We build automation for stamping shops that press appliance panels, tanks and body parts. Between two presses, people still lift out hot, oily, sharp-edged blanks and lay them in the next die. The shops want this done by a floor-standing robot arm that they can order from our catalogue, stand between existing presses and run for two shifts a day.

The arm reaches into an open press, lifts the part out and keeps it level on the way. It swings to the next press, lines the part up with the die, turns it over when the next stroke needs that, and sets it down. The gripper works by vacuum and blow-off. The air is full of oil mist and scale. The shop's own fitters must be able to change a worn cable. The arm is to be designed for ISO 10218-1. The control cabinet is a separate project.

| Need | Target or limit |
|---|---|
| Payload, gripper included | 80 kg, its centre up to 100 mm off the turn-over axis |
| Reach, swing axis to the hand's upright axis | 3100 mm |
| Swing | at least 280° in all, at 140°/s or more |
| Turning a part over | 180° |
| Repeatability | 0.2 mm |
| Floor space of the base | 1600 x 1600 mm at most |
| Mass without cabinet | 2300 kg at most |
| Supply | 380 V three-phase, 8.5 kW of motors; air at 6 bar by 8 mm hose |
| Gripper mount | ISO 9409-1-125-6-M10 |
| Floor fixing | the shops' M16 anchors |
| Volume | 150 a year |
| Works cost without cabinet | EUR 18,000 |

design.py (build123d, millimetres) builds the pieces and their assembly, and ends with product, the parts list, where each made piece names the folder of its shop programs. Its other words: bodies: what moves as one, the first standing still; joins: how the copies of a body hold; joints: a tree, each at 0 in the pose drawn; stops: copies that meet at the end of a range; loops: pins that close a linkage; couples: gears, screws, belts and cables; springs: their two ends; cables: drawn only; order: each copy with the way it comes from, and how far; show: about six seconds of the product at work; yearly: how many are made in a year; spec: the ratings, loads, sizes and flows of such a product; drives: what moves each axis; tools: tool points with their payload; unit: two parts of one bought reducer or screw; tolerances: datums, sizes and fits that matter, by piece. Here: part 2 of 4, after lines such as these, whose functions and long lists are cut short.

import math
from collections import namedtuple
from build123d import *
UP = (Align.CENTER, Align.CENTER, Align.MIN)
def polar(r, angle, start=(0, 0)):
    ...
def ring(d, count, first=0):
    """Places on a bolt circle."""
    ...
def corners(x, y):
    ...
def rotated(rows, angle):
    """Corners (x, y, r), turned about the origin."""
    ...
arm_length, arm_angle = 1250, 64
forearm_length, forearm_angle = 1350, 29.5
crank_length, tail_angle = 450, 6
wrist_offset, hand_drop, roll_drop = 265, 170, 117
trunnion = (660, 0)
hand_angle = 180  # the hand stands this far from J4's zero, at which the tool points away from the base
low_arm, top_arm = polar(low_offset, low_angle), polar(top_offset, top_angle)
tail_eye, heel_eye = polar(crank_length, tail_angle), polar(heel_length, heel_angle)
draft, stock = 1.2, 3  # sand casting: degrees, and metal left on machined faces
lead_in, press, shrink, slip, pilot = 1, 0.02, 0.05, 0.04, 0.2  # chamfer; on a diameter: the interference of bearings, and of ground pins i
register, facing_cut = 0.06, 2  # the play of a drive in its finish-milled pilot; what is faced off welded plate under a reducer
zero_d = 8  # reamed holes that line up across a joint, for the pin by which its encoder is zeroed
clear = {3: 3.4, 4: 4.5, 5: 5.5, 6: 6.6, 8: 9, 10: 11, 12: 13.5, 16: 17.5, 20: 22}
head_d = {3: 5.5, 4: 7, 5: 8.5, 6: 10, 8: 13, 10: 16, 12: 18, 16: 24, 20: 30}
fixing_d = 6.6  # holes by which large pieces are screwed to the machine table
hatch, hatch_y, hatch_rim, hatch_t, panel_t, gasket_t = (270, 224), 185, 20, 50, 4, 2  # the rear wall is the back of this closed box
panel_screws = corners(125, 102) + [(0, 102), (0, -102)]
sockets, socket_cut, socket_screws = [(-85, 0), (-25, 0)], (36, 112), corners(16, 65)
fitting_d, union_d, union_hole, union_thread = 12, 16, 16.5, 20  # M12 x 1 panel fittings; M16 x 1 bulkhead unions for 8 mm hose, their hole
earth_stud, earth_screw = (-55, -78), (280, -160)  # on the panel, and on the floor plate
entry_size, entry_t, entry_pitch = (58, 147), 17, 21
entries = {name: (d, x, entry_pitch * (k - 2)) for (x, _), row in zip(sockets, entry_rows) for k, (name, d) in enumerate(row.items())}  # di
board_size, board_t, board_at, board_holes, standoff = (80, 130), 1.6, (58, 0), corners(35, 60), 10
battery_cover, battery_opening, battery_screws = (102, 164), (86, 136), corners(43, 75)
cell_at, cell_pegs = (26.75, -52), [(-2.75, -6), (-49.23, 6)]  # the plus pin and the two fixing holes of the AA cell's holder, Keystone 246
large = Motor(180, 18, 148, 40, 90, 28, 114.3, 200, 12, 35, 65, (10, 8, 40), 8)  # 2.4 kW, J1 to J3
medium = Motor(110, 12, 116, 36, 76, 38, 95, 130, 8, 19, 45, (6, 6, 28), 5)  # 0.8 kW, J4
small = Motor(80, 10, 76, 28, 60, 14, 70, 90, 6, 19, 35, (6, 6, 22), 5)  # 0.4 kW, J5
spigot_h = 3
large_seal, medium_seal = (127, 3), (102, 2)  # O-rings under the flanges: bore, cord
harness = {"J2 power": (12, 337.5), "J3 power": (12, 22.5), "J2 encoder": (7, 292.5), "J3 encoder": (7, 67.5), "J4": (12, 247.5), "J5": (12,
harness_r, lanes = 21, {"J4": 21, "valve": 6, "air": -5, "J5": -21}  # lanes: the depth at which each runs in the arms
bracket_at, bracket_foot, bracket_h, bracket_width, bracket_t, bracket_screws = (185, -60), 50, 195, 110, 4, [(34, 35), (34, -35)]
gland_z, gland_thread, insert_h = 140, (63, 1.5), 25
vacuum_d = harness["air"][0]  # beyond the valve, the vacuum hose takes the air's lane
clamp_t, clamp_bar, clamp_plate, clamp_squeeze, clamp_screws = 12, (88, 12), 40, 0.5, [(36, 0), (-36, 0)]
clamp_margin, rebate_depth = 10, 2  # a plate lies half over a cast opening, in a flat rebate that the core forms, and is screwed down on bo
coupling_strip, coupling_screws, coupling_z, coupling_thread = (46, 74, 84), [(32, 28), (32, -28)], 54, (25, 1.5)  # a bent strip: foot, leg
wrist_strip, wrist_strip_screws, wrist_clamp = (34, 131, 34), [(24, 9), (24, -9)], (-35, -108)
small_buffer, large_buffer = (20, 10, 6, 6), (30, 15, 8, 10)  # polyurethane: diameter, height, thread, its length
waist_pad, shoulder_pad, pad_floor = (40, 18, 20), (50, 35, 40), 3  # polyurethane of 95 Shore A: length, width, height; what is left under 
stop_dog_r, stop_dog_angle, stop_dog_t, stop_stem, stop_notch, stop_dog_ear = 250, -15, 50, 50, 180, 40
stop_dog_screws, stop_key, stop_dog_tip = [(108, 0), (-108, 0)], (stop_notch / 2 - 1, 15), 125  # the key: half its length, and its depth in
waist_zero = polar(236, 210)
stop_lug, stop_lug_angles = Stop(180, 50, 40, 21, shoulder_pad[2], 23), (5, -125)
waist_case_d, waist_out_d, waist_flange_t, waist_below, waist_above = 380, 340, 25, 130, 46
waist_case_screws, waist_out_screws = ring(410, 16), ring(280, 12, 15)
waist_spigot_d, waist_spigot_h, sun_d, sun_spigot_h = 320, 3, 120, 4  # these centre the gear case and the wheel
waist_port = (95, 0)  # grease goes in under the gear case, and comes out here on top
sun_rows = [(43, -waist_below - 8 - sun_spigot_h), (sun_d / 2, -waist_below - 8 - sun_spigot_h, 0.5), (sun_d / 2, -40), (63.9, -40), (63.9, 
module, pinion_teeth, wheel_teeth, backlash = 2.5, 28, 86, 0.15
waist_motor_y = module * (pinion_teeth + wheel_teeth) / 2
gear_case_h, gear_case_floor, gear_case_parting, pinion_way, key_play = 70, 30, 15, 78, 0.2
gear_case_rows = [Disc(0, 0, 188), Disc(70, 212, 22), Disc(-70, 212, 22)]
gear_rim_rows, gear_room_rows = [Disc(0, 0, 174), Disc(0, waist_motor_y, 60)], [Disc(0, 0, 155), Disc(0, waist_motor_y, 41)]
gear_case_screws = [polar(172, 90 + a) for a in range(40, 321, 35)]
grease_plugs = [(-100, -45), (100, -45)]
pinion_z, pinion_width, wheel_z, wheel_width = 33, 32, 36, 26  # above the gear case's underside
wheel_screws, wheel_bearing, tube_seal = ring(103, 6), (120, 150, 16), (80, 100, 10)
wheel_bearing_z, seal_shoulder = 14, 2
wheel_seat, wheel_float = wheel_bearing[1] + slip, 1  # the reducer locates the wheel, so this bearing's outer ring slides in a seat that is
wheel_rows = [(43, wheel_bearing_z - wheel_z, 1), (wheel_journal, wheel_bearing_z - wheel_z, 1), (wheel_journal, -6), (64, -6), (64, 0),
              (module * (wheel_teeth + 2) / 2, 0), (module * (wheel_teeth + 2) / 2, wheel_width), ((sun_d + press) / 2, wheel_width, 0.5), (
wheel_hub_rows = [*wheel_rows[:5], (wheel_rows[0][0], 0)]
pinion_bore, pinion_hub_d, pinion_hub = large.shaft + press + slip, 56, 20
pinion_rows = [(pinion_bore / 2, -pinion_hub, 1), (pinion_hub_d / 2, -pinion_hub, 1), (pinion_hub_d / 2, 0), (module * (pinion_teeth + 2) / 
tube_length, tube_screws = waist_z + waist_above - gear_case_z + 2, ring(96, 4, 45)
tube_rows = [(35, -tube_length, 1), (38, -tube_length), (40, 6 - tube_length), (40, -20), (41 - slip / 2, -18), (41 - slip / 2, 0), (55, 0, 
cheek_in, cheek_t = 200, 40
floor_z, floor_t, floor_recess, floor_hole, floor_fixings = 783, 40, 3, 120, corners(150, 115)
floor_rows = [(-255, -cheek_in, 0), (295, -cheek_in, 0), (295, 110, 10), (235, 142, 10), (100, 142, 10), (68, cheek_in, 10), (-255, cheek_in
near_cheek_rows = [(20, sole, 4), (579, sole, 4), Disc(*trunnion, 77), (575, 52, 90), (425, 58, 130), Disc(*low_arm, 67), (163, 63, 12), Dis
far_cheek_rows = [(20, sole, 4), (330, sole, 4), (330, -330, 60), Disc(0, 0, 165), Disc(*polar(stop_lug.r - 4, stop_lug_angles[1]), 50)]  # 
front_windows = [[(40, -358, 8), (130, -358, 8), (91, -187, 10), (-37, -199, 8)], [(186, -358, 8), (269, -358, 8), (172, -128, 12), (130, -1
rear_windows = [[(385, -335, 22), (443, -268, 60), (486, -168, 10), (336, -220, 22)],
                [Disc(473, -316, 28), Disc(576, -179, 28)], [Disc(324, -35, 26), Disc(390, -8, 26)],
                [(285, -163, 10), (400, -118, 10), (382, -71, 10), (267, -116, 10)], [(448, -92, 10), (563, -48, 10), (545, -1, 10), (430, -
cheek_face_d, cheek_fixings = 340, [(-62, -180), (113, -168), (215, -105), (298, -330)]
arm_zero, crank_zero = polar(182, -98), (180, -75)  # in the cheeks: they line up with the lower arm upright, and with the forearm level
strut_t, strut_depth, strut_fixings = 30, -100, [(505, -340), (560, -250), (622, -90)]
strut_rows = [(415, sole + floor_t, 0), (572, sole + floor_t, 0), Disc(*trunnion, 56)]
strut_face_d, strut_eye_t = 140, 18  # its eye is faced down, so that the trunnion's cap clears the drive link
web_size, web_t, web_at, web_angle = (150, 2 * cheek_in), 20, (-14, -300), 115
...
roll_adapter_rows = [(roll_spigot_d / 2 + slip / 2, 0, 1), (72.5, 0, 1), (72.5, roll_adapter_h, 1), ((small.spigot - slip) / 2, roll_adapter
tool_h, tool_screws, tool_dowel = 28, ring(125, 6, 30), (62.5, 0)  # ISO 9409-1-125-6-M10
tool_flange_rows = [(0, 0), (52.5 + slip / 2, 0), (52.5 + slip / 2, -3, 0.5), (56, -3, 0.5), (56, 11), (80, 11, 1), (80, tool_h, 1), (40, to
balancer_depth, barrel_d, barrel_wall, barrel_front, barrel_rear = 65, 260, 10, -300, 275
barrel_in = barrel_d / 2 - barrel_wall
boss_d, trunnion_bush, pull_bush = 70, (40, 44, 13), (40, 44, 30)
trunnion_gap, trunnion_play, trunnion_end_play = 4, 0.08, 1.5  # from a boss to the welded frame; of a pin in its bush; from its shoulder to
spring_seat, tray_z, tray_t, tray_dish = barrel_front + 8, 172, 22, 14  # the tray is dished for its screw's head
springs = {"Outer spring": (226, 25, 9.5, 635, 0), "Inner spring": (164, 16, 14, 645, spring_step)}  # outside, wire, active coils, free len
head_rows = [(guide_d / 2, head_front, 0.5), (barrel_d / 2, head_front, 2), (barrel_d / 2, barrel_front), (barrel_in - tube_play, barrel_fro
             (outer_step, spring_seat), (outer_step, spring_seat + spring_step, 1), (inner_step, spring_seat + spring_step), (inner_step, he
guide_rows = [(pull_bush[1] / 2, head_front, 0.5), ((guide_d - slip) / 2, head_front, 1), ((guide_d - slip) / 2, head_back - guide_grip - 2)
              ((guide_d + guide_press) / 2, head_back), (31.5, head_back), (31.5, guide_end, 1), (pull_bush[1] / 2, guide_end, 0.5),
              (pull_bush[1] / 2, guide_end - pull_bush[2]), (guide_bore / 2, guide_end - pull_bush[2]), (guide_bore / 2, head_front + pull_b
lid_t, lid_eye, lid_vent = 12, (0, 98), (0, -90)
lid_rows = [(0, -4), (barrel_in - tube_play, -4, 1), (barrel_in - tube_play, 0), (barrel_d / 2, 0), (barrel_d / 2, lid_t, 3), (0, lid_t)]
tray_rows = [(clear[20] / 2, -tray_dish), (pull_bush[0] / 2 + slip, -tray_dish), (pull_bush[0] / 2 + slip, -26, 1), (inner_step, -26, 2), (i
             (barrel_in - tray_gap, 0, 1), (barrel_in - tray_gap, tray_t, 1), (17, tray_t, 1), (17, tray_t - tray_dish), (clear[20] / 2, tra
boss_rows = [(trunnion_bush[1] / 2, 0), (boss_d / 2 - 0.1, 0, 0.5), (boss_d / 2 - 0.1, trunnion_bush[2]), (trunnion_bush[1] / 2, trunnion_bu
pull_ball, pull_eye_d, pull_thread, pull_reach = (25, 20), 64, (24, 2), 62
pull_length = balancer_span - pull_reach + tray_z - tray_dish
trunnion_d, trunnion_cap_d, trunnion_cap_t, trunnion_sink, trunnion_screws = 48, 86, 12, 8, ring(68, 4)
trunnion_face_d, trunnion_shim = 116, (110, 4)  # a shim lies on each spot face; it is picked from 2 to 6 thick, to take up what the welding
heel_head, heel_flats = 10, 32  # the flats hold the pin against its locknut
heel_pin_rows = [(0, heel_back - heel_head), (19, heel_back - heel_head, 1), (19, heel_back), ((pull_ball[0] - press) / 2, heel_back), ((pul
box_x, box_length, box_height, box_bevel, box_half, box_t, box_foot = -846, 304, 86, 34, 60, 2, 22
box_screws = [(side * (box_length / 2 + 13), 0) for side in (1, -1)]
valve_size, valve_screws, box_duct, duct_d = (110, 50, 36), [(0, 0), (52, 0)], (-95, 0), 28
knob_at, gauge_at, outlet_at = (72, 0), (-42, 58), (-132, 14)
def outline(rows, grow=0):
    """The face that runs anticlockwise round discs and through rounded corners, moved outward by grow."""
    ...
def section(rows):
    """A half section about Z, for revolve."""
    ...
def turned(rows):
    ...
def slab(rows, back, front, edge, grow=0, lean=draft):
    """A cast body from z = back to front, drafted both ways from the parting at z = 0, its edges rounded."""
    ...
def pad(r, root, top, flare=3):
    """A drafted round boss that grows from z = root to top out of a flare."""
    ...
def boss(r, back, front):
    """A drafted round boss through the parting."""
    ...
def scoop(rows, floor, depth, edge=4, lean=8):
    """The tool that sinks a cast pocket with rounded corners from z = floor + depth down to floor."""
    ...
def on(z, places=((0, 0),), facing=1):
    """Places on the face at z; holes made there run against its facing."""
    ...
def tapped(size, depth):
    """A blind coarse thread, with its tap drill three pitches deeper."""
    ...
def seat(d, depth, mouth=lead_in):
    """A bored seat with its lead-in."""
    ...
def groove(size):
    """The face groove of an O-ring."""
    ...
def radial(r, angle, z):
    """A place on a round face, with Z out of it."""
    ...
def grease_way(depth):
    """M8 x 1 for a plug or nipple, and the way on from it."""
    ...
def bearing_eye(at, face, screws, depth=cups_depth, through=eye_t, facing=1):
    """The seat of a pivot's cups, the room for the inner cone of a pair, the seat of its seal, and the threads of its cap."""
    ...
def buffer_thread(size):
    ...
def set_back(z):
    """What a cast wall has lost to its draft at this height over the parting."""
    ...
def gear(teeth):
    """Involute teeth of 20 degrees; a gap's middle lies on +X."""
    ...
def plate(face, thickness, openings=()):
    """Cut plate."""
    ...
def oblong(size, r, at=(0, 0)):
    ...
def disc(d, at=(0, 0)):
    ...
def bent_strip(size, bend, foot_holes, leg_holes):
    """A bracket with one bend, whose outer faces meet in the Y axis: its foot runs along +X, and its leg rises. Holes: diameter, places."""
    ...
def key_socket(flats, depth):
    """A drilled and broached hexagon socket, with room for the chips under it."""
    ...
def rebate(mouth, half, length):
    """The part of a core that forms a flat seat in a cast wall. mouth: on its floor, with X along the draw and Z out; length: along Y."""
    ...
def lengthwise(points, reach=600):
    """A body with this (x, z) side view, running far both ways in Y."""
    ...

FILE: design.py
def make_connector_panel():
    with BuildPart() as piece:
        add(plate(oblong(hatch, 10), panel_t, [oblong(battery_opening, 3, board_at), *(oblong(socket_cut, 3, at) for at in sockets)]))
        with on(panel_t, panel_screws):
            Hole(clear[6] / 2)
        with on(panel_t, sockets), Locations(*socket_screws):
            Hole(2)
        with on(panel_t, [board_at]), Locations(*battery_screws):
            Hole(2)
        with on(panel_t, [earth_stud]):
            Hole(3)
    return piece.part


# each bent strip: its size, its bend, and the holes in its foot and its leg
strips = {"Harness bracket": ((bracket_foot, bracket_h, bracket_width), 90, [(clear[8], bracket_screws)], [(gland_thread[0] + 0.6, [(gland_z, 0)])]),
          "Coupling bracket": (coupling_strip, 90, [(clear[5], coupling_screws)], [(coupling_thread[0] + 0.5, [(coupling_z, lanes[name]) for name in ("J4", "J5")])]),
          "Wrist bracket": (wrist_strip, 90, [(5, wrist_strip_screws)], [(5, [(fork_half + x, y) for x, y in clamp_screws])]),
          "Hand bracket": (hand_strip, hand_strip_bend, [(5, hand_strip_screws)], [(hand_gland_thread[0] + 0.5, [hand_gland]), (union_hole, [hand_union])])}


def make_harness_bracket():
    return bent_strip(*strips["Harness bracket"])


def make_coupling_bracket():
    return bent_strip(*strips["Coupling bracket"])


def make_wrist_bracket():
    return bent_strip(*strips["Wrist bracket"])


def make_hand_bracket():
    return bent_strip(*strips["Hand bracket"])


def clamp_half(length, width):
    """One half of a clamp: it lies on the +Y side of its notches."""
    with BuildPart() as half:
        with BuildSketch():
            add(outline([(-length / 2, 0, 0), (length / 2, 0, 0), (length / 2, width, 3), (-length / 2, width, 3)]))
            for name, lane in lanes.items():
                with Locations((lane, 0)):
                    Circle((harness[name][0] - clamp_squeeze) / 2, mode=Mode.SUBTRACT)
        extrude(amount=clamp_t, dir=(0, 0, 1))
    return half.part


def clamp_face():
    """The face in which the two halves of a clamp meet, with Z out of the one at +Y."""
    return Plane((0, 0, clamp_t / 2), (1, 0, 0), (0, -1, 0)).location


def clamp_fixings(opening_half, side=1):
    return [(x * (opening_half + clamp_margin), side * clamp_plate / 2) for x in (1, -1)]


def harness_block(opening_half):
    with BuildPart() as block:
        add(clamp_half(2 * (opening_half + 2 * clamp_margin), clamp_plate))
        with on(clamp_t, clamp_fixings(opening_half)):
            Hole(clear[5] / 2)
        with Locations(clamp_face()), Locations(*clamp_screws):
            tapped(5, 16)
    return block.part


def make_shoulder_block():
    return harness_block(arm_opening_half)


def make_fairlead():
    return harness_block(fore_opening_half)


def make_clamp_bar():
    with BuildPart() as bar:
        add(clamp_half(*clamp_bar))
        with Locations(clamp_face()), Locations(*clamp_screws):
            Hole(clear[5] / 2)
    return bar.part


def make_brake_board():
    with BuildPart() as piece:
        extrude(oblong(board_size, 0), board_t)
        with on(board_t, board_holes):
            Hole(1.6)
        with on(board_t, [cell_at]), Locations(*cell_pegs):
            Hole(1.3)
    return piece.part


# ================================================================ waist drive
def motor_screws(motor, at=(0, 0)):
    return [(at[0] + x, at[1] + y) for x, y in ring(motor.circle, 4, 45)]


def gear_case_casting(extra=0):
    with BuildPart() as case:
        with Locations((0, 0, gear_case_parting)):
            add(slab(gear_case_rows, -gear_case_parting - extra, gear_case_floor - gear_case_parting, 0))
            add(slab(gear_rim_rows, 0, gear_case_h - gear_case_parting + extra, 0))
            with Locations(*gear_case_screws):
                add(boss(14, -1, gear_case_h - gear_case_parting + extra))
        add(scoop(gear_room_rows, gear_case_floor, gear_case_h - gear_case_floor + stock, lean=2), mode=Mode.SUBTRACT)
    return case.part


def make_gear_case():
    with BuildPart() as case:
        add(gear_case_casting())
        with on(gear_case_floor):
            seat(wheel_seat, wheel_bearing[2] + wheel_float)
            Hole(wheel_bearing[1] / 2 - 5, wheel_bearing[2] + 2)
            Hole(tube_seal[1] / 2, gear_case_floor - seal_shoulder)
            Hole(tube_seal[1] / 2 - 5)
        with on(gear_case_h):
            Hole((waist_spigot_d + register) / 2, waist_spigot_h + 0.5)
        with on(0, [(0, waist_motor_y)], -1):
            seat(large.spigot + register, spigot_h + 1)
            Hole(pinion_way / 2, gear_case_floor + 1)
            groove(large_seal)
        with on(0, motor_screws(large, (0, waist_motor_y)), -1):
            Hole(large.screw / 2, gear_case_floor + 1)
        with on(0, gear_case_screws, -1):
            Hole(clear[10] / 2)
        with on(0, grease_plugs, -1):
            Hole(5)
    return case.part


def keyway(motor, z0, z1, depth=0):
    """The room that a motor's parallel key (DIN 6885) takes in a hub, on +X."""
    return Solid.make_box(motor.shaft / 2 + motor.key[1] * 0.4 + depth, motor.key[0], z1 - z0, Plane((0, -motor.key[0] / 2, z0)))


def make_waist_pinion():
    with BuildPart() as pinion:
        extrude(gear(pinion_teeth), pinion_width, dir=(0, 0, 1))
        add(turned([*pinion_rows[:3], (pinion_bore / 2, 0)]))
        with on(pinion_width):
            seat(pinion_bore, pinion_width + 1)
        add(keyway(large, -pinion_hub, pinion_width, key_play), mode=Mode.SUBTRACT)
        with Locations(radial(pinion_hub_d / 2, 90, -pinion_hub / 2)):
            Hole(4, pinion_hub_d / 2)
    return pinion.part


def make_waist_wheel():
    with BuildPart() as wheel:
        extrude(gear(wheel_teeth), wheel_width, dir=(0, 0, 1))
        add(turned(wheel_hub_rows))
        with on(wheel_width):
            seat(sun_d + press, sun_spigot_h, 0.5)
        with on(wheel_width - sun_spigot_h):
            seat(2 * wheel_rows[0][0], wheel_width)
        with on(wheel_bearing_z - wheel_z, wheel_screws, -1):
            CounterBoreHole(clear[6] / 2, 5.5, 8)
    return wheel.part


def make_cable_tube():
    with BuildPart() as tube:
        revolve(section(tube_rows), Axis.Z)
        with on(8, tube_screws):
            Hole(clear[6] / 2)
    return tube.part


# ================================================================ shoulder frame
def stop_dog_place():
    """Over the notch in the floor: X runs round the waist, and Y toward it."""
    return Location(polar(stop_dog_r, stop_dog_angle), stop_dog_angle + 90)


def floor_outline():
    return (outline(floor_rows) - oblong((stop_notch, 2 * (stop_dog_t + 5)), 4, (0, -stop_dog_t / 2)).moved(stop_dog_place())).face()


def make_frame_floor():
    with BuildPart() as piece:
        add(plate(floor_outline(), floor_t, [disc(floor_hole)]))
        with on(0, facing=-1):
            Hole((waist_out_d + register) / 2, floor_recess)
        with on(floor_t, waist_out_screws):
            Hole(clear[16] / 2)
        with on(floor_t, [waist_port]):
            Hole(10)
        with Locations(stop_dog_place()), on(floor_t, stop_dog_screws):
            Hole(8)
        with on(floor_t, [waist_zero]):
            Hole(zero_d / 2)
        with on(floor_t, floor_fixings):
            Hole(fixing_d / 2)
    return piece.part


def cheek(rows, windows, face, facing, zero):
    """A cheek with the seat of a shoulder reducer, which comes in from that face."""
    with BuildPart() as piece:
        add(plate(outline(rows), cheek_t, [outline(w) for w in windows]))
        with on(face, facing=facing):
            Hole(cheek_face_d / 2, facing_cut)
        with on(face - facing * facing_cut, facing=facing):
            seat(drive_case_d + register, cheek_t)
        with on(cheek_t, [zero]):
            Hole(zero_d / 2)
        with on(cheek_t, ring_screws):
            Hole(6)
        with on(cheek_t, cheek_fixings):
            Hole(fixing_d / 2)
        with on(face, facing=facing), Locations(*ring_dowels):
            Hole(5)
    return piece.part


def trunnion_seat(face, facing, thickness, face_d, cut):
    with on(face, [trunnion], facing):
        Hole(face_d / 2, cut)
    with on(face - facing * cut, [trunnion], facing):
        seat(trunnion_d, thickness + 1)
        with Locations(*trunnion_screws):
            Hole(4)


def make_near_cheek():
    with BuildPart() as piece:
        add(cheek(near_cheek_rows, front_windows + rear_windows, cheek_t, 1, arm_zero))
        with on(cheek_t, [low_arm]):
            seat(link_bearing[0], cheek_t + 1)
        trunnion_seat(cheek_t, 1, cheek_t, trunnion_face_d, facing_cut)
    return piece.part


def make_far_cheek():
    return cheek(far_cheek_rows, front_windows, 0, -1, crank_zero)


def make_strut():
    with BuildPart() as piece:
        extrude(outline(strut_rows), strut_t, dir=(0, 0, 1))
        trunnion_seat(0, -1, strut_t, strut_face_d, strut_t - strut_eye_t)
        with on(strut_t, strut_fixings):
            Hole(fixing_d / 2)
    return piece.part


def make_front_web():
    return plate(oblong(web_size, 0), web_t, [oblong((60, 260), 29)])


def make_drive_ring():
    with BuildPart() as piece:
        revolve(section(drive_ring_rows), Axis.Z)
        with on(ring_rim, ring_screws):
            Hole(clear[12] / 2)
        with on(ring_rim, ring_dowels):  # the reducer's spigot centres the ring, and the dowels only clock it
            Hole(clear[10] / 2)
        with on(ring_h, motor_screws(large)):
            tapped(large.screw, 20)
        with on(ring_h):
            groove(large_seal)
        with on(ring_h, ring_plugs):  # grease fill and drain
            Hole(5)
    return piece.part


# ================================================================ lower arm
def foot_mouth():
    """Where the harness enters the arm's foot: X runs along the depth, and Z out of the wall."""
    return radial(foot_clamp[0], foot_opening, 0) * Pos(0, -foot_clamp[1])


def arm_cores():
    """What keeps the arm hollow: its room, and the openings and the fork by which the room's core is held."""
    prints = [slab(rows, -arm_opening_half, arm_opening_half, 8) for rows in arm_openings] + [slab(fork_rows, -fork_half, fork_half, 8)]
    prints.append(rebate(foot_mouth(), arm_opening_half + 2 * clamp_margin, clamp_plate))
    with BuildPart() as room:
        add(slab(arm_room_rows, arm_wall - arm_half, arm_half - arm_wall, 6))
        add(slab(arm_lug_room_rows, arm_lug_back + arm_wall, arm_lug_half - arm_wall, 4))
        add(pad(support_bearing[1] / 2 + 20, arm_wall - arm_half, support_boss_top), mode=Mode.SUBTRACT)
        add(turned([(0, arm_half), (hub_r - 10, arm_half), (hub_r - 10, arm_half - arm_wall), (hub_r - 42, hub_face - 42, 4), (0, hub_face - 42)][::-1]))
    return room.part, prints

def arm_casting(extra=0):
    """The solid outside of the lower arm, with this much stock on its pads."""
    with BuildPart() as arm:
        add(slab(arm_rows, -arm_half, arm_half, arm_edge))
        add(turned([(0, arm_half - 1), (162, arm_half - 1), (162, arm_half), (146, arm_half + 20), (hub_r + 1, arm_half + 40), (hub_r - extra / 24, hub_face + hub_recess + extra), (0, hub_face + hub_recess + extra)]))
        add(slab(heel_rows, heel_back + 3, heel_web, 5))
        add(slab(arm_lug_rows, arm_lug_back, arm_lug_half, 4))
        for rows in arm_teeth:
            add(slab(rows, 0, tooth_top, 0, set_back(cheek_in - stop_lug.pad_z)))
        with Locations((0, 0, 1 - arm_half)):
            for rows, tip in ((claw_rows, claw_back), (claw_step_rows, claw_step_back)):
                add(slab(rotated(rows, claw_angle - claw_apart), tip + arm_half - 1, 0, 0))
        with Locations(Location(cover_at, cover_angle)):
            add(slab([(x, y + 9, 3) for x, y in corners(cover_size[0] / 2 + 6, 9)], -cover_size[1] / 2 - 4, cover_size[1] / 2 + 4, 0))
        with Locations(heel_eye):
            add(pad(22, heel_web, heel_front + extra))
            add(pad(24, heel_back + 3, heel_back - extra))
        add(pad(support_bearing[1] / 2 + 14, -arm_half, -arm_pad - extra))
        with Locations((arm_length, 0)):
            for side in (1, -1):
                add(pad(84, side * arm_half, side * (arm_pad + extra)))
    return arm.part


def cover_plane():
    """On the lower arm's back, with Z out of it."""
    return Plane((*cover_at, 0), (*polar(1, cover_angle), 0), (*polar(1, cover_angle - 90), 0))


def make_arm_cover():
    return plate(oblong(cover_size, 10), cover_t, [disc(clear[6], at) for at in cover_screws])


def make_lower_arm():
    room, prints = arm_cores()
    with BuildPart() as arm:
        add(arm_casting())
        add([room, *prints], mode=Mode.SUBTRACT)
        with on(hub_face + hub_recess):
            seat(drive_out_d + register, hub_recess)
        with on(hub_face, out_screws):
            tapped(16, 28)
        with on(-arm_pad, facing=-1):
            seat(support_seat, arm_pad - arm_half + support_bearing[2] + support_float)
            Hole(support_bearing[1] / 2 - 8, arm_pad - arm_half + support_bearing[2] + 3)
        for side in (1, -1):
            with on(side * arm_pad, [(arm_length, 0)], side):
                seat(bush_d, arm_pad - fork_half + 1)
                with Locations(*elbow_screws):
                    tapped(10, 20)
        with on(heel_front, [heel_eye]):
            Hole(pull_ball[0] / 2, heel_front - heel_back + 1)
        with on(tooth_top, [rotated([(*arm_zero, 0)], -90)[0][:2]]):
            Hole(zero_d / 2, 16)
        with Locations(cover_plane()), Locations(*cover_screws):
            Hole(3, 2 * arm_wall)
        with Locations(foot_mouth()), Locations(*clamp_fixings(arm_opening_half)):
            Hole(2.5, arm_wall)
        with on(hub_face, arm_fixings):
            Hole(fixing_d / 2)
    return arm.part


# ================================================================ crank
def crank_casting(extra=0):
    with BuildPart() as crank:
        add(slab(crank_rows, -crank_web, crank_web, 4))
        add(slab(crank_lug_rows, -crank_web + 2, crank_lug_top, 4))
        for rows in crank_teeth:
            add(slab(rows, -crank_web + 1, crank_web - 1, 3))
        with Locations((0, 0, crank_web - 1)):
            add(slab(rotated(dog_rows, claw_angle), 0, dog_top - crank_web + 1, 0))
        add(slab(weight_rows, weight_seat + 3, weight_front, 5))
        with Locations(*weight_screws):
            add(pad(24, weight_seat + 3, weight_seat - extra))
        add(pad(hub_r - 4, -crank_web, crank_recess - hub_recess - extra))
        add(pad(hub_r - 8, crank_web, crank_hub))
        add(pad(57, crank_hub, stub_shoulder + support_bearing[2] + extra, 2))
        with Locations((crank_length, 0)):
            for side in (1, -1):
                add(pad(50, side * crank_web, side * (lug_t / 2 + extra)))
    return crank.part


def crank_core():
    return boss(crank_bore / 2, crank_recess - 35, stub_shoulder + support_bearing[2] + 30)


def make_counterweight():
    with BuildPart() as weight:
        extrude(outline(weight_rows, -2), weight_t, dir=(0, 0, 1))
        with on(weight_t, weight_screws):
            Hole(clear[20] / 2)
    return weight.part


def crank_buffers():
    """The seats of the buffers that meet the lower arm, each with Z out of the cast wall: on the lug, and on the dog."""
    def wall(place, z, root=0):
        return place * Plane((0, -set_back(z - root), z), (1, 0, 0), (0, 1, math.tan(math.radians(draft)))).location
    return [wall(Location(crank_lug_face, crank_lug_angle), crank_lug_top - 20), wall(Location(polar(dog_buffer_r, claw_angle), claw_angle + 180), dog_top - 12, crank_web - 1)]


def make_crank():
    with BuildPart() as crank:
        add(crank_casting())
        add(crank_core(), mode=Mode.SUBTRACT)
        with on(weight_seat, weight_screws, -1):
            tapped(20, 34)
        top, r = stub_shoulder + support_bearing[2], (support_bearing[0] + press) / 2
        revolve(section([(70, stub_shoulder), (70, top), (r - 1, top), (r, top - 1), (r, stub_shoulder)]), Axis.Z, mode=Mode.SUBTRACT)
        with on(crank_recess - hub_recess, facing=-1):
            seat(drive_out_d + register, hub_recess)
        with on(crank_recess, out_screws, -1):
            tapped(16, 28)
        with on(lug_t / 2, [(crank_length, 0)]):
            seat(link_bearing[0], lug_t + 1)
        for place, size in zip(crank_buffers(), (large_buffer, small_buffer)):
            with Locations(place):
                buffer_thread(size)
        with on(-crank_web, [rotated([(*crank_zero, 0)], -tail_angle)[0][:2]], -1):
            Hole(zero_d / 2, 16)
        with on(weight_front, crank_fixings):
            Hole(fixing_d / 2)
    return crank.part


# ================================================================ drive link and levelling link
def link_casting(rows, pockets, cap_d, extra=0):
    """A pocketed link with a bearing eye at its foot and a pin lug at its head."""
    with BuildPart() as link:
        add(slab(rows, -link_half, link_half, link_edge))
        for pocket in pockets:
            tool = scoop(pocket, link_half - pocket_depth, pocket_depth)
            add([tool, tool.mirror(Plane.XY)], mode=Mode.SUBTRACT)
        for side in (1, -1):
            add(pad(max(cap_d / 2 + 0.5, 53), side * link_half, side * (eye_t / 2 + extra), 2))
            with Locations((arm_length, 0)):
                add(pad(48, side * link_half, side * (lug_t / 2 + extra)))
    return link.part


def link(rows, pockets, cap_d, screws, fixings):
    with BuildPart() as piece:
        add(link_casting(rows, pockets, cap_d))
        bearing_eye((0, 0), eye_t / 2, screws)
        with on(lug_t / 2, [(arm_length, 0)]):
            seat(link_bearing[0], lug_t + 1)
        with on(link_half, fixings):
            Hole(fixing_d / 2)
    return piece.part


def make_drive_link():
    return link(drive_rows, drive_pockets, large_cap_d, large_cap_screws, drive_fixings)


def make_levelling_link():
    return link(level_rows, level_pockets, small_cap_d, small_cap_screws, level_fixings)


# ================================================================ forearm
def underside(x):
    return (x, fore_rows[1][1] + (x - fore_rows[1][0]) * math.tan(math.radians(fore_slope)))


def fore_opening_rows(x, length):
    return [(*polar(v, fore_slope + 90, polar(u, fore_slope, underside(x))), 12) for u, v in ((-length / 2, -55), (length / 2, -55), (length / 2, 40), (-length / 2, 40))]


def fore_mouth(k, along):
    """In one of the underside's openings: X runs along the depth, Y toward the nose, and Z out of the wall."""
    return Pos(*polar(along, fore_slope, underside(fore_openings[k][0]))) * radial(-rebate_depth, fore_slope - 90, 0)


def inlet_mouth():
    return Pos(*inlet_at) * radial(-rebate_depth, inlet_angle, 0)


def coupling_place():
    """The coupling bracket's foot lies behind the second opening, and its leg stands up through it."""
    return fore_mouth(1, coupling_along) * Plane((0, 0, bracket_t), (0, -1, 0), (0, 0, -1)).location


def fore_cores():
    """The forearm's room, and the openings by which its core is held."""
    prints = [slab(rows, -fore_opening_half, fore_opening_half, 8) for rows in [fore_opening_rows(*o) for o in fore_openings] + [fore_inlet_rows]]
    prints += [rebate(mouth, fore_opening_half + 2 * clamp_margin, -clamp_plate) for mouth in (inlet_mouth(), fore_mouth(0, fairlead_along))]
    prints.append(rebate(fore_mouth(1, coupling_along), coupling_strip[2] / 2, -coupling_strip[0]))
    prints.append(boss(fore_port_d / 2 + 3, -fore_half - 25, fore_half + 25).moved(Pos(*fore_port)))
    with BuildPart() as room:
        add(slab(fore_room_rows, fore_wall - fore_half, fore_half - fore_wall, 6))
        add(slab(fore_tail_room_rows, 0, fore_half, 0) & lengthwise(fore_tail_room_side))
        Cylinder(72, 2 * fore_half, mode=Mode.SUBTRACT)
        with Locations((-forearm_length, 0)):
            for side in (1, -1):
                add(pad(34, side * (fore_half - fore_wall), side * nose_inside), mode=Mode.SUBTRACT)
    return room.part, prints


def elbow_core():
    return boss(elbow_core_d / 2, -fore_pad - 30, fore_pad + 30)


def fore_casting(extra=0):
    with BuildPart() as arm:
        add(slab(fore_rows, -fore_half, fore_half, fore_edge))
        (x0, z0), (x1, z1) = fore_taper
        add(lengthwise([(x0 - (x1 - x0) / 10, z0 + (z0 - z1) / 10), (x1, z1), (x1, z0 + 20)]), mode=Mode.SUBTRACT)
        add(lengthwise([(lap_x - 10, -fore_half - 1), (x1, -fore_half - 1), (x1, lap_face - stock), (lap_x - 4, lap_face - stock)]), mode=Mode.SUBTRACT)
        for side in (1, -1):
            add(pad(74, side * fore_half, side * (fore_pad + extra)))
            with Locations((-forearm_length, 0)):
                add(pad(48, side * fore_half, side * (fore_pad + extra)))
    return arm.part


def box_plane():
    """The valve box stands on the forearm's ridge: X runs along the ridge, and Z out of it."""
    a, b = fore_rows[-1], fore_rows[-2]
    slope = math.atan2(b[1] - a[1], b[0] - a[0])
    return Plane((box_x, a[1] + (box_x - a[0]) * math.tan(slope), 0), (math.cos(slope), math.sin(slope), 0), (-math.sin(slope), math.cos(slope), 0))


def ridge_plane():
    """On the ridge near the nose: X runs toward the nose, and Z out of it."""
    nose, knee = fore_rows[0], fore_rows[-1]
    slope = math.atan2(knee[1] - nose.y, knee[0] - nose.x) - math.asin(nose.r / math.dist(nose[:2], knee[:2]))
    x, depth = ridge_elbow
    return Plane((x, knee[1] + (x - knee[0]) * math.tan(slope), depth), (-math.cos(slope), -math.sin(slope), 0), (-math.sin(slope), math.cos(slope), 0))


def make_forearm():
    room, prints = fore_cores()
    with BuildPart() as arm:
        add(fore_casting())
        add([room, *prints], mode=Mode.SUBTRACT)
        add(lengthwise([(lap_x, -fore_half), (fore_taper[1][0], -fore_half), (fore_taper[1][0], lap_face), (lap_x, lap_face)]), mode=Mode.SUBTRACT)
        add(elbow_core(), mode=Mode.SUBTRACT)
        for side in (1, -1):
            with on(side * fore_pad, facing=side):
                seat(elbow_seat, elbow_seat_depth)
                Hole(elbow_cage[0] / 2, elbow_seat_depth + elbow_cage[1])
            with on(side * fore_pad, [(-forearm_length, 0)], side):
                seat(link_bearing[0], fore_pad)
        with on(lap_face, lap_screws, -1):
            tapped(20, 30)
        with on(lap_face, lap_dowels, -1):
            Hole(lap_dowel_d / 2, 24)
        with Locations(radial(elbow_hub_r, elbow_nipple, 0)):
            grease_way(elbow_hub_r)
        with Locations(inlet_mouth()), Locations(*clamp_fixings(fore_opening_half, -1)):
            tapped(5, 10)
        with Locations(fore_mouth(0, fairlead_along)), Locations(*clamp_fixings(fore_opening_half, -1)):
            Hole(2.5, 2 * fore_wall)
        with Locations(coupling_place()), on(bracket_t, coupling_screws, -1):
            Hole(2.5, 2 * fore_wall)
        with Locations(ridge_plane()):
            Hole(union_d / 2, 2 * fore_wall)
        with on(fore_half, fore_fixings):
            Hole(fixing_d / 2)
        with Locations(box_plane()):
            with Locations(*box_screws, *valve_screws):
                Hole(2.5, 2 * fore_wall)
            with Locations(box_duct):
                Hole(duct_d / 2, 2 * fore_wall)
    return arm.part


def tail_casting(extra=0):
    with BuildPart() as tail:
        add(slab(tail_lap_rows, tail_lap_back, lap_face - tail_depth + extra, 0))
        add(slab(tail_rows, tail_back, tail_face - 3, 4))
        with Locations(tail_eye):
            add(pad(56.5, tail_face - 3, tail_face + extra, 1.5))
            add(pad(54, tail_back, tail_face - eye_t - extra))
    return tail.part


def make_forearm_tail():
    with BuildPart() as tail:
        add(tail_casting())
        bearing_eye(tail_eye, tail_face, large_cap_screws)
        with on(tail_lap_back, lap_screws, -1):
            CounterBoreHole(clear[20] / 2, 16.5, 21)
        with on(lap_face - tail_depth, lap_dowels[:1]):
            Hole(lap_dowel_d / 2)
        with BuildSketch(Plane.XY.offset(lap_face - tail_depth)), Locations(lap_dowels[1]):
            SlotOverall(*lap_slot, rotation=lap_slot_angle)
        extrude(amount=tail_lap_back + tail_depth - lap_face, mode=Mode.SUBTRACT)
    return tail.part


# ================================================================ triangle
def ramp_line(z):
    """The side view of a surface of the triangle, which is cranked outward toward its rear eye."""
    return [(-600, z), (ramp[0], z), (ramp[1], z + triangle_rise), (600, z + triangle_rise)]


def triangle_casting(extra=0):
    with BuildPart() as triangle:
        add(slab(triangle_rows, -triangle_half - 1, triangle_rise + triangle_half + 1, 0))
        add(lengthwise(ramp_line(triangle_half) + ramp_line(-triangle_half)[::-1]), mode=Mode.INTERSECT)
        fillet(triangle_rim(triangle.part), 3)
        front, rear = triangle_pockets
        add(scoop(front, triangle_half - triangle_pocket, triangle_pocket), mode=Mode.SUBTRACT)
        with BuildPart(mode=Mode.SUBTRACT):
            add(scoop(rear, -triangle_half, triangle_rise + 2 * triangle_half, 0, 2))
            add(lengthwise(ramp_line(triangle_half - triangle_pocket) + [(600, 300), (-600, 300)]), mode=Mode.INTERSECT)
        add(boss(57, -eye_t / 2 - extra, eye_t / 2 + extra))
        with Locations((*low_arm, triangle_rise)):
            for side in (1, -1):
                add(pad(55, side * triangle_half, side * (eye_t / 2 + extra)))
        with Locations(top_arm):
            add(boss(48, -rod_boss - extra, rod_boss + extra))
        with Locations(triangle_knob[:2]):
            add(boss(triangle_knob[2], -14, 14))
    return triangle.part


def triangle_rim(web):
    """The edges between the triangle's front and its sides."""
    fronts = [f for f in web.faces() if f.geom_type == GeomType.PLANE and f.normal_at().Z > 0.5]
    edges = [e for f in fronts for e in f.edges()]
    return [e for e in edges if sum(e.is_same(other) for other in edges) == 1]


def rod_pin_seat(at, face, facing):
    with on(face, [at], facing):
        seat(rod_pilot, 10, 0.5)
        with Locations(*rod_pin_screws):
            Hole(clear[6] / 2, 2 * rod_boss + 1)


def make_triangle():
    with BuildPart() as triangle:
        add(triangle_casting())
        bearing_eye((0, 0), eye_t / 2, small_cap_screws)
        bearing_eye(low_arm, triangle_rise + eye_t / 2, small_cap_screws)
        rod_pin_seat(top_arm, -rod_boss, -1)
        with on(rod_boss, [(top_arm[0] + x, top_arm[1] - y) for x, y in rod_pin_screws]):
            Hole(5.5, rod_pin_sink)
        with on(triangle_half, triangle_fixings):
            Hole(fixing_d / 2)
    return triangle.part


# ================================================================ wrist
def wrist_core():
    return slab(wrist_gap_rows, -fork_half, fork_half, 8)


def wrist_casting(extra=0):
    """The outside of the wrist housing, before the core parts its two walls."""
    with BuildPart() as housing:
        add(slab(wrist_near_rows, 0, wrist_half, 4))
        add(slab(wrist_far_rows, -wrist_half, 0, 4))
        add(scoop(wrist_window_rows, fork_half - 1, wrist_half - fork_half + 1, 0, 2), mode=Mode.SUBTRACT)
        for side in (1, -1):
            add(pad(67, side * wrist_half, side * (wrist_face + extra)))
        with Locations(top_arm):
            add(pad(49, wrist_half, wrist_face + extra))
    return housing.part


def turn_plane(height=wrist_sole):
    """A plane square to the J4 axis in the wrist housing, with Z up."""
    return Plane((-wrist_offset, height, 0), (1, 0, 0), (0, 1, 0))


def wrist_bracket_place():
    """Its foot stands up the inside of the far wall, and its leg reaches across under the forearm's nose."""
    return Pos(wrist_clamp[0], wrist_clamp[1] + clamp_bar[1], -fork_half) * Rot(0, 0, 90)


def make_wrist_housing():
    with BuildPart() as housing:
        add(wrist_casting())
        add(wrist_core(), mode=Mode.SUBTRACT)
        split(bisect_by=turn_plane(), keep=Keep.TOP)
        for side in (1, -1):
            bearing_eye((0, 0), side * wrist_face, large_cap_screws, single_depth, wrist_face - fork_half, side)
        rod_pin_seat(top_arm, wrist_face, 1)
        with on(wrist_half, wrist_fixings):
            Hole(fixing_d / 2, wrist_half - fork_half + 1)
        with Locations(turn_plane()), on(0, facing=-1):
            seat(turn_case_d + register, wrist_deck - wrist_sole + 12)
            with Locations(*turn_case_screws):
                tapped(8, 26)
        with Locations(turn_plane()), on(0, [rotated([(*hand_zero, 0)], -hand_angle)[0][:2]], -1):
            Hole(zero_d / 2, 16)
        with Locations(wrist_bracket_place()), on(fork_half - wrist_half, wrist_strip_screws, -1):
            Hole(clear[5] / 2, wrist_half - fork_half + 1)
    return housing.part


def make_j4_adapter():
    with BuildPart() as piece:
        revolve(section(turn_adapter_rows), Axis.Z)
        with on(turn_adapter_h, turn_adapter_screws):
            CounterBoreHole(clear[5] / 2, 4.75, 6)
        with on(turn_adapter_h, motor_screws(medium)):
            tapped(medium.screw, 16)
        with on(turn_adapter_h):
            groove(medium_seal)
        with Locations(*[radial(turn_case_d / 2, a, turn_plug_z) for a in turn_plugs]):
            grease_way(turn_case_d / 2)
    return piece.part


def make_j5_deck():
    with BuildPart() as piece:
        extrude(outline(deck_rows), deck_t, dir=(0, 0, 1))
        chamfer(piece.faces().sort_by(Axis.Z)[-1].edges(), deck_edge)
        with on(deck_t):
            Hole((turn_out_d + register) / 2, deck_recess)
        with on(deck_t, turn_out_screws):
            Hole(clear[10] / 2)
        with on(deck_t, [(hand_strip_x, 0)]), Locations(*hand_strip_screws):
            Hole(clear[5] / 2)
        for at, d in ((turn_port, 14), (hand_zero, zero_d)):
            with on(deck_t, [at]):
                Hole(d / 2)
    return piece.part


def make_cable_drum():
    with BuildPart() as piece:
        revolve(section(winder_rows), Axis.Z)
        with on(-deck_recess, turn_out_screws):
            Hole(clear[10] / 2)
    return piece.part


def face_rows():
    return [(face_r, roll_drop + deck_z, 0), (-face_r, roll_drop + deck_z, 0), (-face_r, -face_r, face_r - 1), (face_r, -face_r, face_r - 1)]


def make_j5_face():
    with BuildPart() as piece:
        extrude(outline(face_rows()), face_t, dir=(0, 0, 1))
        with on(0, facing=-1):
            Hole(roll_adapter_rows[1][0] + 1, face_cut)
        with on(face_cut, facing=-1):
            seat(small.spigot + press, face_t)
        with on(face_cut, roll_case_screws, -1):
            tapped(6, 14)
        with on(face_t, motor_screws(small)):
            Hole(small.screw / 2)
    return piece.part


def make_j5_strut():
    return plate(outline(gusset_rows), gusset_t, [outline(gusset_window_rows)])


def make_j5_adapter():
    with BuildPart() as piece:
        revolve(section(roll_adapter_rows), Axis.Z)
        with on(roll_adapter_h, roll_case_screws):
            Hole(clear[6] / 2)
        with Locations(*[radial(roll_adapter_rows[1][0], a, roll_plug_z) for a in roll_plugs]):  # grease fill and drain
            grease_way(60)
    return piece.part


def make_tool_flange():
    with BuildPart() as piece:
        revolve(section(tool_flange_rows), Axis.Z)
        with on(tool_h - 8, roll_out_screws):
            CounterBoreHole(clear[8] / 2, 7, 8.5)
        with on(tool_h, tool_screws):
            Hole(5)
        with on(tool_h, [tool_dowel]):
            Hole(5, 11)
    return piece.part


# ================================================================ pins, caps and rods
def make_link_pin():
    return turned(link_pin_rows)


def spacer_rows(length):
    bore = 2 * journal + slip
    return [(bore / 2, 0, 0.5), (link_seal[0] / 2, 0, 0.5), (link_seal[0] / 2, length, 0.5), (bore / 2, length, 0.5)]


def make_link_spacer():
    return turned(spacer_rows(link_spacer))


def make_wrist_spacer():
    return turned(spacer_rows(wrist_spacer))


def cup_ring_rows():
    return [(cup_ring[0] / 2, 0, 0.3), (cup_ring[1] / 2, 0, 0.3), (cup_ring[1] / 2, cup_ring[2], 0.3), (cup_ring[0] / 2, cup_ring[2], 0.3)]


def make_cup_ring():
    return turned(cup_ring_rows())


def cap_rows(d):
    spigot, room, (crown, top) = (link_bearing[1] - pilot) / 2, link_cage[0] / 2, cap_crown
    return [(0, top - 3), (room, top - 3), (room, -cap_spigot), (spigot, -cap_spigot, 0.3), (spigot, 0), (d / 2, 0, 0.3), (d / 2, cap_t, 1), (crown / 2, cap_t), (crown / 2, top, 1), (0, top)]


def cap(d, screws):
    with BuildPart() as piece:
        revolve(section(cap_rows(d)), Axis.Z)
        with on(cap_t, screws):
            CounterBoreHole(clear[6] / 2, 5.25, cap_sink)
    return piece.part


def make_small_cap():
    return cap(small_cap_d, small_cap_screws)


def make_large_cap():
    return cap(large_cap_d, large_cap_screws)


def make_elbow_shaft():
    with BuildPart() as shaft:
        revolve(section(elbow_shaft_rows), Axis.Z)
        with on(elbow_shaft_rows[0][1], facing=-1):
            key_socket(*elbow_key)
    return shaft.part


def make_elbow_spacer():
    return turned(elbow_spacer_rows)


def make_elbow_bush():
    with BuildPart() as piece:
        revolve(section(bush_rows), Axis.Z)
        with on(bush_t, elbow_screws):
            Hole(clear[10] / 2)
    return piece.part


def make_elbow_shim():
    return plate(disc(bush_flange_d), shim_t, [disc(bush_d + 1), *(disc(clear[10], at) for at in elbow_screws)])


def make_wrist_shaft():
    with BuildPart() as shaft:
        revolve(section(wrist_shaft_rows), Axis.Z)
        with on(wrist_shaft_rows[-1][1]):
            key_socket(*wrist_key)
    return shaft.part

def make_levelling_rod():
    with BuildPart() as rod:
        Cylinder(rod_d / 2, rod_length, align=UP)
        Hole(rod_bore / 2)
        for z, facing in ((0, -1), (rod_length, 1)):
            with on(z, facing=facing):
                Hole(rod_thread[0] / 2, 40)
                Hole((rod_thread[0] - rod_thread[1]) / 2, 46)
    return rod.part


def make_rod_pin():
    with BuildPart() as pin:
        revolve(section(rod_pin_rows), Axis.Z)
        with on(10, rod_pin_screws):
            Hole(3)
    return pin.part


# ================================================================ balancer
def make_barrel():
    with BuildPart() as barrel:
        with Locations((0, 0, barrel_front)):
            Cylinder(barrel_d / 2, barrel_rear - barrel_front, align=UP)
        Hole(barrel_in)
        Cylinder(boss_d / 2, barrel_d + 2, rotation=(0, 90, 0), mode=Mode.SUBTRACT)
    return barrel.part


def make_barrel_head():
    return turned(head_rows)


def make_rod_guide():
    return turned(guide_rows)


def make_barrel_boss():
    return turned(boss_rows)


def make_barrel_lid():
    with BuildPart() as lid:
        revolve(section(lid_rows), Axis.Z)
        with on(lid_t):  # an M20 jack screw here pushes the tray forward, and frees the heel pin
            Hole(10)
        with on(lid_t, [lid_eye]):
            Hole(5)
        with on(lid_t, [lid_vent]):
            Hole(2)
    return lid.part


def make_pull_rod():
    with BuildPart() as rod:
        Cylinder((pull_bush[0] - slip) / 2, pull_length, align=UP)
        with on(0, facing=-1):
            Hole(pull_thread[0] / 2, 42)
            Hole((pull_thread[0] - pull_thread[1]) / 2, 48)
        with on(pull_length):
            tapped(20, 38)
    return rod.part


def make_spring_tray():
    return turned(tray_rows)


def coil(outside, wire, coils, free, step):
    with BuildPart() as spring:
        Cylinder(outside / 2, tray_z - spring_seat - 2 * step, align=UP)
        Hole(outside / 2 - wire)
    return spring.part


def make_outer_spring():
    return coil(*springs["Outer spring"])


def make_inner_spring():
    return coil(*springs["Inner spring"])


def trunnion_rows(wall):
    boss_face = -trunnion_shim[1] - wall - trunnion_gap
    tip, neck, pin_r, r = boss_face - trunnion_bush[2], boss_face + trunnion_end_play, (trunnion_bush[0] - trunnion_play) / 2, (trunnion_d - slip) / 2
    return [(0, tip), (pin_r, tip, 1), (pin_r, neck), (r, neck, 1), (r, 0), (trunnion_cap_d / 2, 0, 0.3), (trunnion_cap_d / 2, trunnion_cap_t, 1), (0, trunnion_cap_t)]


def trunnion_pin(wall):
    tip = trunnion_rows(wall)[0][1]
    with BuildPart() as pin:
        revolve(section(trunnion_rows(wall)), Axis.Z)
        with on(trunnion_cap_t, trunnion_screws):
            CounterBoreHole(clear[8] / 2, 7, trunnion_sink)
        with on(trunnion_cap_t):
            grease_way(trunnion_cap_t - tip - 3)
        with Locations(radial(trunnion_bush[0] / 2, 90, tip + 7)):  # leads the grease out into the bush
            Hole(1.5, trunnion_bush[0] / 2)
    return pin.part


def make_near_trunnion():
    return trunnion_pin(cheek_t - facing_cut)


def make_far_trunnion():
    return trunnion_pin(strut_eye_t)


def make_trunnion_shim():
    return plate(disc(trunnion_shim[0]), trunnion_shim[1], [disc(trunnion_d + 1), *(disc(clear[8], at) for at in trunnion_screws)])


def make_heel_pin():
    with BuildPart() as pin:
        revolve(section(heel_pin_rows), Axis.Z)
        with PolarLocations(heel_flats / 2, 2), Locations((0, 0, heel_back)):
            Box(heel_flats, heel_flats, heel_head, align=(Align.MIN, Align.CENTER, Align.MAX), mode=Mode.SUBTRACT)
    return pin.part


# ================================================================ valve box
def hood_line():
    """The middle of the hood's strip, from foot to foot, as (along, up)."""
    x, low, high = box_length / 2 - box_t / 2, box_t / 2, box_height - box_t / 2
    half = [(x + box_foot, low), (x, low), (x, high - box_bevel), (x - box_bevel, high)]
    return half + [(-u, v) for u, v in half[::-1]]


def make_box_hood():
    with BuildPart() as hood:
        with BuildSketch(Plane.XZ):
            with BuildLine():
                FilletPolyline(*hood_line(), radius=1.5 * box_t)
            trace(line_width=box_t)
        extrude(amount=box_half - box_t, both=True)
        with on(box_t, box_screws):
            Hole(clear[5] / 2, box_t)
        with on(box_height, [knob_at]):
            Hole(fitting_d / 2, box_t)
    return hood.part


def box_side_outline():
    x = box_length / 2
    return outline([(-x, 0, 0), (x, 0, 0), (x, box_height - box_bevel - 0.6, 4), (x - box_bevel - 0.6, box_height, 4), (box_bevel + 0.6 - x, box_height, 4), (-x, box_height - box_bevel - 0.6, 4)])


def make_box_side():
    return plate(box_side_outline(), box_t, [disc(fitting_d, gauge_at), disc(union_hole, outlet_at)])


def make_box_back():
    return plate(box_side_outline(), box_t)


# ================================================================ bought parts, to their catalogue sizes
def cap_screw(d, length):
    with BuildPart() as screw:
        revolve(section([(0, -length), (d / 2, -length, 0.6), (d / 2, 0), (head_d[d] / 2, 0), (head_d[d] / 2, d, d / 12), (0, d)]), Axis.Z)
        with BuildSketch(Plane.XY.offset(d)):
            RegularPolygon(0.42 * d, 6, major_radius=False)
        extrude(amount=-0.55 * d, mode=Mode.SUBTRACT)
    return screw.part


def hexagon(flats, height, bore=0, shank=(0, 0)):
    """A nut with this bore, or a bolt with this shank."""
    with BuildPart() as piece:
        with BuildSketch():
            RegularPolygon(flats / 2, 6, major_radius=False)
        extrude(amount=height)
        if bore:
            Hole(bore / 2)
        if shank[0]:
            add(turned([(0, -shank[1]), (shank[0] / 2, -shank[1], 0.6), (shank[0] / 2, 0), (0, 0)]))
    return piece.part


def insert_nut(d, height, overall):
    with BuildPart() as nut:
        add(hexagon(1.5 * d, height))
        revolve(section([(0, height), (0.7 * d, height), (0.6 * d, overall), (0, overall)]), Axis.Z)
        Hole(d / 2)
    return nut.part


def pin(d, length, z=0):
    return turned([(0, z), (d / 2, z, 1), (d / 2, z + length, 1), (0, z + length)])


def race(size, cup=0):
    """Cone with rollers of a tapered roller bearing or, with its width, the cup; the cup's thick end is at z = 0."""
    bore, outside, width = size
    near, far = (bore / 2 + f * (outside - bore) / 2 for f in (0.5, 0.78))
    if cup:
        return turned([(near + 0.05, 0), (outside / 2, 0, 0.5), (outside / 2, cup, 0.3), (near + 0.05 + (far - near) * cup / width, cup)])
    return turned([(bore / 2, 0, 0.5), (near, 0), (far, width), (bore / 2, width, 0.5)])


def buffer(size):
    d, height, thread_d, length = size
    return turned([(0, -length), (thread_d / 2, -length, 0.5), (thread_d / 2, 0), (d / 2, 0), (d / 2, height, 2), (0, height)])


def stop_pad(size):
    with BuildPart() as piece:
        extrude(oblong(size[:2], 2), size[2])
        with on(size[2]):
            CounterBoreHole(clear[5] / 2, 4.75, size[2] - pad_floor)
    return piece.part


def entry_frame(row):
    with BuildPart() as piece:
        extrude(oblong(entry_size, 4), entry_t)
        with on(entry_t, socket_screws):
            Hole(clear[5] / 2)
        for name in row:
            with on(entry_t, [(0, entries[name][2])]):
                Hole(entries[name][0] / 2)
    return piece.part


def coupling_socket():
    """Its cable leaves along -Z."""
    return turned([(0, -55), (10, -55, 2), (10, -40), (13, -40, 1), (13, -4), (15, -4, 0.5), (15, 0), (coupling_thread[0] / 2, 0), (coupling_thread[0] / 2, 11, 0.5), (hybrid_plug[0] / 2, 11), (hybrid_plug[0] / 2, 23, 0.5), (0, 23)])


def coupling_plug():
    return turned([(hybrid_plug[0] / 2, 12), (14, 12, 1), (14, 32, 1), (13, 32), (13, 62, 1), (10, 62), (10, 76, 2), (0, 76), (0, 23), (hybrid_plug[0] / 2, 23)])


def cable_gland(thread_d, bore):
    with BuildPart() as piece:
        add(hexagon(thread_d + 4, 6, shank=(thread_d, 12)))
        revolve(section([(0, 6), (thread_d / 2 + 1, 6), (thread_d / 2 + 1, 22, 3), (0, 22)]), Axis.Z)
        Hole(bore / 2)
    return piece.part


def ball_ring(size, inner):
    """Inner ring with balls, or outer ring, of a deep-groove bearing."""
    bore, outside, width = size
    land, groove = (bore / 2 + f * (outside - bore) / 2 for f in (0.55, 0.75))
    gap = 0 if inner else 0.05
    track = [(land + gap, 0), (land + gap, width / 4 - gap), (groove + gap, width / 4 - gap), (groove + gap, 3 * width / 4 + gap), (land + gap, 3 * width / 4 + gap), (land + gap, width)]
    edge = bore / 2 if inner else outside / 2
    return turned([(edge, 0, 0.5), *track, (edge, width, 0.5)])


def lip_seal(size):
    bore, outside, width = size
    return turned([(bore / 2, width), (bore / 2 + 0.8, 0), (outside / 2, 0), (outside / 2, width), (outside / 2 - 1.5, width), (outside / 2 - 1.5, 2), (bore / 2 + 2, 2), (bore / 2 + 2, width)])


def headless(d, length):
    """A set screw or plug with a hexagon socket; its top is at z = 0."""
    with BuildPart() as piece:
        revolve(section([(0, -length), (d / 2, -length, 0.6), (d / 2, 0), (0, 0)]), Axis.Z)
        with BuildSketch():
            RegularPolygon(d / 4, 6, major_radius=False)
        extrude(amount=-0.49 * d, mode=Mode.SUBTRACT)
    return piece.part


def screw_plug():
    with BuildPart() as piece:
        revolve(section([(0, -8), (5, -8, 0.6), (5, 0), (7, 0), (7, 3, 0.3), (0, 3)]), Axis.Z)
        with BuildSketch(Plane.XY.offset(3)):
            RegularPolygon(2.5, 6, major_radius=False)
        extrude(amount=-5, mode=Mode.SUBTRACT)
    return piece.part


def ring_lug():
    """Its wire leaves along +X."""
    with BuildPart() as piece:
        Cylinder(6, 1, align=UP)
        with Locations((8, 0)):
            Box(12, 5, 1, align=UP)
        with Locations((9, 0, 2.8)):
            Cylinder(2.5, 9, rotation=(0, 90, 0), align=UP)
        Hole(3.2)
    return piece.part


def harness_insert(rows):
    with BuildPart() as piece:
        revolve(section(rows), Axis.Z)
        for d, angle in harness.values():
            with on(0, [polar(harness_r, angle)]):
                Hole(d / 2)
    return piece.part


def slotted_nut(bore, outside, height):
    with BuildPart() as nut:
        revolve(section([(bore / 2, 0), (outside / 2, 0, 3), (outside / 2, height, 0.5), (bore / 2, height)]), Axis.Z)
        with PolarLocations(outside / 2, 4):
            Box(4, 5, 3 * height, mode=Mode.SUBTRACT)
    return nut.part


def o_ring(bore, cord):
    with BuildPart() as piece:
        Torus((bore + cord) / 2, cord / 2)
    return piece.part


def ball(size):
    bore, width = size
    with BuildPart() as piece:
        Sphere(0.85 * bore)
        Cylinder(bore, width, mode=Mode.INTERSECT)
        Hole(bore / 2)
    return piece.part


def rod_end(size, eye_d, thread, length):
    """The housing of a male rod end, with its shank along +X."""
    bore, width = size
    with BuildPart() as piece:
        Cylinder(eye_d / 2, 0.72 * width)
        with Locations((eye_d / 2 - 4, 0)):
            Cylinder(thread[0] / 2, length - eye_d / 2 + 4, rotation=(0, 90, 0), align=UP)
        Sphere(0.85 * bore + 0.03, mode=Mode.SUBTRACT)
    return piece.part


def socket_d(motor):
    return 28 if motor is large else 23


def socket_places(motor):
    """Where the power and the encoder plug sit, each with Z out of its socket."""
    return [Location(Plane((x, 0, z), (0, 1, 0), (1, 0, 0))) for x, z in ((motor.side / 2 - 2, motor.stator - 22), (motor.cap_d / 2, motor.stator + motor.brake + motor.cap / 2))]


def stator(motor):
    half, screws = motor.side / 2 - 2, motor_screws(motor)
    relief = screws[0][0] - head_d[motor.screw] / 2 - 2
    with BuildPart() as piece:
        extrude(oblong((motor.side, motor.side), motor.side / 7), motor.flange)
        with BuildSketch(Plane.XY.offset(motor.flange)):
            RectangleRounded(2 * half, 2 * relief, 5)
            RectangleRounded(2 * relief, 2 * half, 5)
            with Locations(*[(x * relief, y * half) for x in (-0.5, 0, 0.5) for y in (1, -1)]):
                Rectangle(3, 4, mode=Mode.SUBTRACT)
        extrude(amount=motor.stator - motor.flange)
        add(turned([(motor.shaft / 2 + 0.05, -spigot_h), (motor.spigot / 2, -spigot_h, 0.5), (motor.spigot / 2, 0), (motor.shaft / 2 + 0.05, 0)]))
        with Locations(socket_places(motor)[0]):
            Cylinder(socket_d(motor) / 2, 12, align=UP)
        Hole(motor.shaft / 2 + 0.05)
        with on(motor.flange):
            Cylinder(0.27 * motor.side + 0.5, motor.stator - motor.flange - 12, align=UP, mode=Mode.SUBTRACT)
        with on(motor.flange, screws):
            Hole(clear[motor.screw] / 2, motor.flange)
    return piece.part


def key(motor):
    """A parallel key, DIN 6885, in its place on the shaft."""
    width, height, length = motor.key
    with BuildPart() as piece:
        with BuildSketch(Plane.YZ.offset(motor.shaft / 2 - 0.6 * height)):
            with Locations((0, 2 + length / 2 - motor.reach)):
                SlotOverall(length, width, rotation=90)
        extrude(amount=height)
    return piece.part


def rotor(motor):
    r, drum, disc_z = (motor.shaft + press) / 2, 0.27 * motor.side, motor.stator + motor.brake / 2
    with BuildPart() as piece:
        revolve(section([(0, -motor.reach), (r, -motor.reach, 1), (r, motor.flange + 0.05), (drum, motor.flange + 0.05), (drum, motor.stator - 12.05), (r, motor.stator - 12.05), (r, disc_z - 3),
                         (0.3 * motor.side, disc_z - 3), (0.3 * motor.side, disc_z + 3), (4, disc_z + 3), (4, motor.stator + motor.brake + 8), (0, motor.stator + motor.brake + 8)]), Axis.Z)
        add(key(motor), mode=Mode.SUBTRACT)
        with on(-motor.reach, facing=-1):
            Hole(motor.centre / 2, 2.5 * motor.centre)
    return piece.part


def brake(motor):
    z, r, middle = motor.stator, 0.46 * motor.side, motor.stator + motor.brake / 2
    return turned([(motor.shaft / 2 + 1, z), (r, z), (r, z + motor.brake, 6), (5, z + motor.brake), (5, middle + 3.3), (0.31 * motor.side, middle + 3.3), (0.31 * motor.side, middle - 3.3), (motor.shaft / 2 + 1, middle - 3.3)])


def encoder(motor):
    z, r = motor.stator + motor.brake, motor.cap_d / 2
    with BuildPart() as piece:
        revolve(section([(r - 10, z), (r, z), (r, z + motor.cap, 3), (0, z + motor.cap), (0, z + 9), (r - 10, z + 9)]), Axis.Z)
        if motor is large:
            with Locations(socket_places(motor)[1] * Pos(0, 0, -3)):
                Cylinder(8, 15, align=UP)
    return piece.part


def plug(d, length):
    """A keyed angled plug on a socket of thread d; its cable leaves along -X."""
    with BuildPart() as piece:
        revolve(section([(d / 2, 1), (d / 2 + 4, 1, 1), (d / 2 + 4, 20, 1), (d / 2 + 1, 20), (d / 2 + 1, length * 0.55), (d / 2 + 3, length * 0.55), (d / 2 + 3, length + d / 2, 3), (0, length + d / 2), (0, 12), (d / 2, 12)]), Axis.Z)
        with Locations((0, 0, length)):
            Cylinder(d / 2 - 2, 1.4 * d, rotation=(0, -90, 0), align=UP)
    return piece.part


def unit_part(rows, holes=(), threads=(), sunk=(), port=None):
    """Case or output of a reducer. holes: (d, places); threads: (size, places, z, facing, depth); sunk: (d, places, z of the floor); port: a grease way, as a thread."""
    with BuildPart() as piece:
        revolve(section(rows), Axis.Z)
        for d, places in holes:
            with on(0, places):
                Hole(d / 2)
        for size, places, z, facing, depth in threads:
            with on(z, places, facing):
                Hole(size / 2, depth)
        for d, places, z in sunk:
            with on(z, places):
                Cylinder(d / 2, 40, align=UP, mode=Mode.SUBTRACT)
        if port:
            size, places, z, facing, depth = port
            with on(z, places, facing):
                Hole(size / 2, depth)
                Hole(3)
    return piece.part


def input_gear(rows, motor, face):
    with BuildPart() as piece:
        revolve(section(rows), Axis.Z)
        add(keyway(motor, face - motor.reach, face, key_play), mode=Mode.SUBTRACT)
        with on(rows[0][1], facing=-1):
            CounterBoreHole(clear[motor.centre] / 2, head_d[motor.centre] / 2 + 0.5, motor.centre + 1)
    return piece.part


unit_threads = {"Waist case": [(10, gear_case_screws, -waist_below, -1, 26)],
                "Waist output": [(16, waist_out_screws, waist_above, 1, 32), (6, tube_screws, waist_above, 1, 16)],
                "Waist sun": [(6, wheel_screws, sun_rows[0][1], -1, 14)],
                "Turn case": [(5, turn_adapter_screws, turn_top, 1, 14)],
                "Turn output": [(10, turn_out_screws, -deck_recess, -1, 22)],
                "Roll output": [(8, roll_out_screws, 0, -1, 18)]}
unit_ports = {"Waist output": (10, [waist_port], waist_above, 1, 10), "Turn output": (8, [turn_port], -deck_recess, -1, 10)}


def fitting(rows):
    """A panel fitting with an M12 x 1 stem."""
    return turned([(0, -14), (fitting_d / 2, -14, 0.5), (fitting_d / 2, 0), *rows])


def bulkhead():
    """The hexagon and the threaded body of a push-in fitting, with its release collar beyond the thread."""
    with BuildPart() as piece:
        add(hexagon(union_d + 3, 5, shank=(union_d, union_thread)))
        add(turned([(0, -union_thread - 6), (7, -union_thread - 6, 0.5), (7, -union_thread), (0, -union_thread)]))
        with on(-union_thread - 6, facing=-1):
            Hole(vacuum_d / 2, 17)
    return piece.part


def union():
    with BuildPart() as piece:
        add(bulkhead())
        add(turned([(0, 5), (7, 5), (7, 14, 0.5), (0, 14)]))
        with on(14):
            CounterBoreHole(3, vacuum_d / 2, 17)
    return piece.part


def hose_elbow():
    """Its second collar faces -X."""
    with BuildPart() as piece:
        add(bulkhead())
        add(turned([(0, 5), (8, 5), (8, 21, 3), (0, 21)]))
        with Locations(radial(0, 180, 13)):
            Cylinder(7, 24, align=UP)
        with Locations(radial(24, 180, 13)):
            CounterBoreHole(3, vacuum_d / 2, 17, 24)
        with on(-union_thread, facing=-1):
            Hole(3, union_thread + 16)
    return piece.part
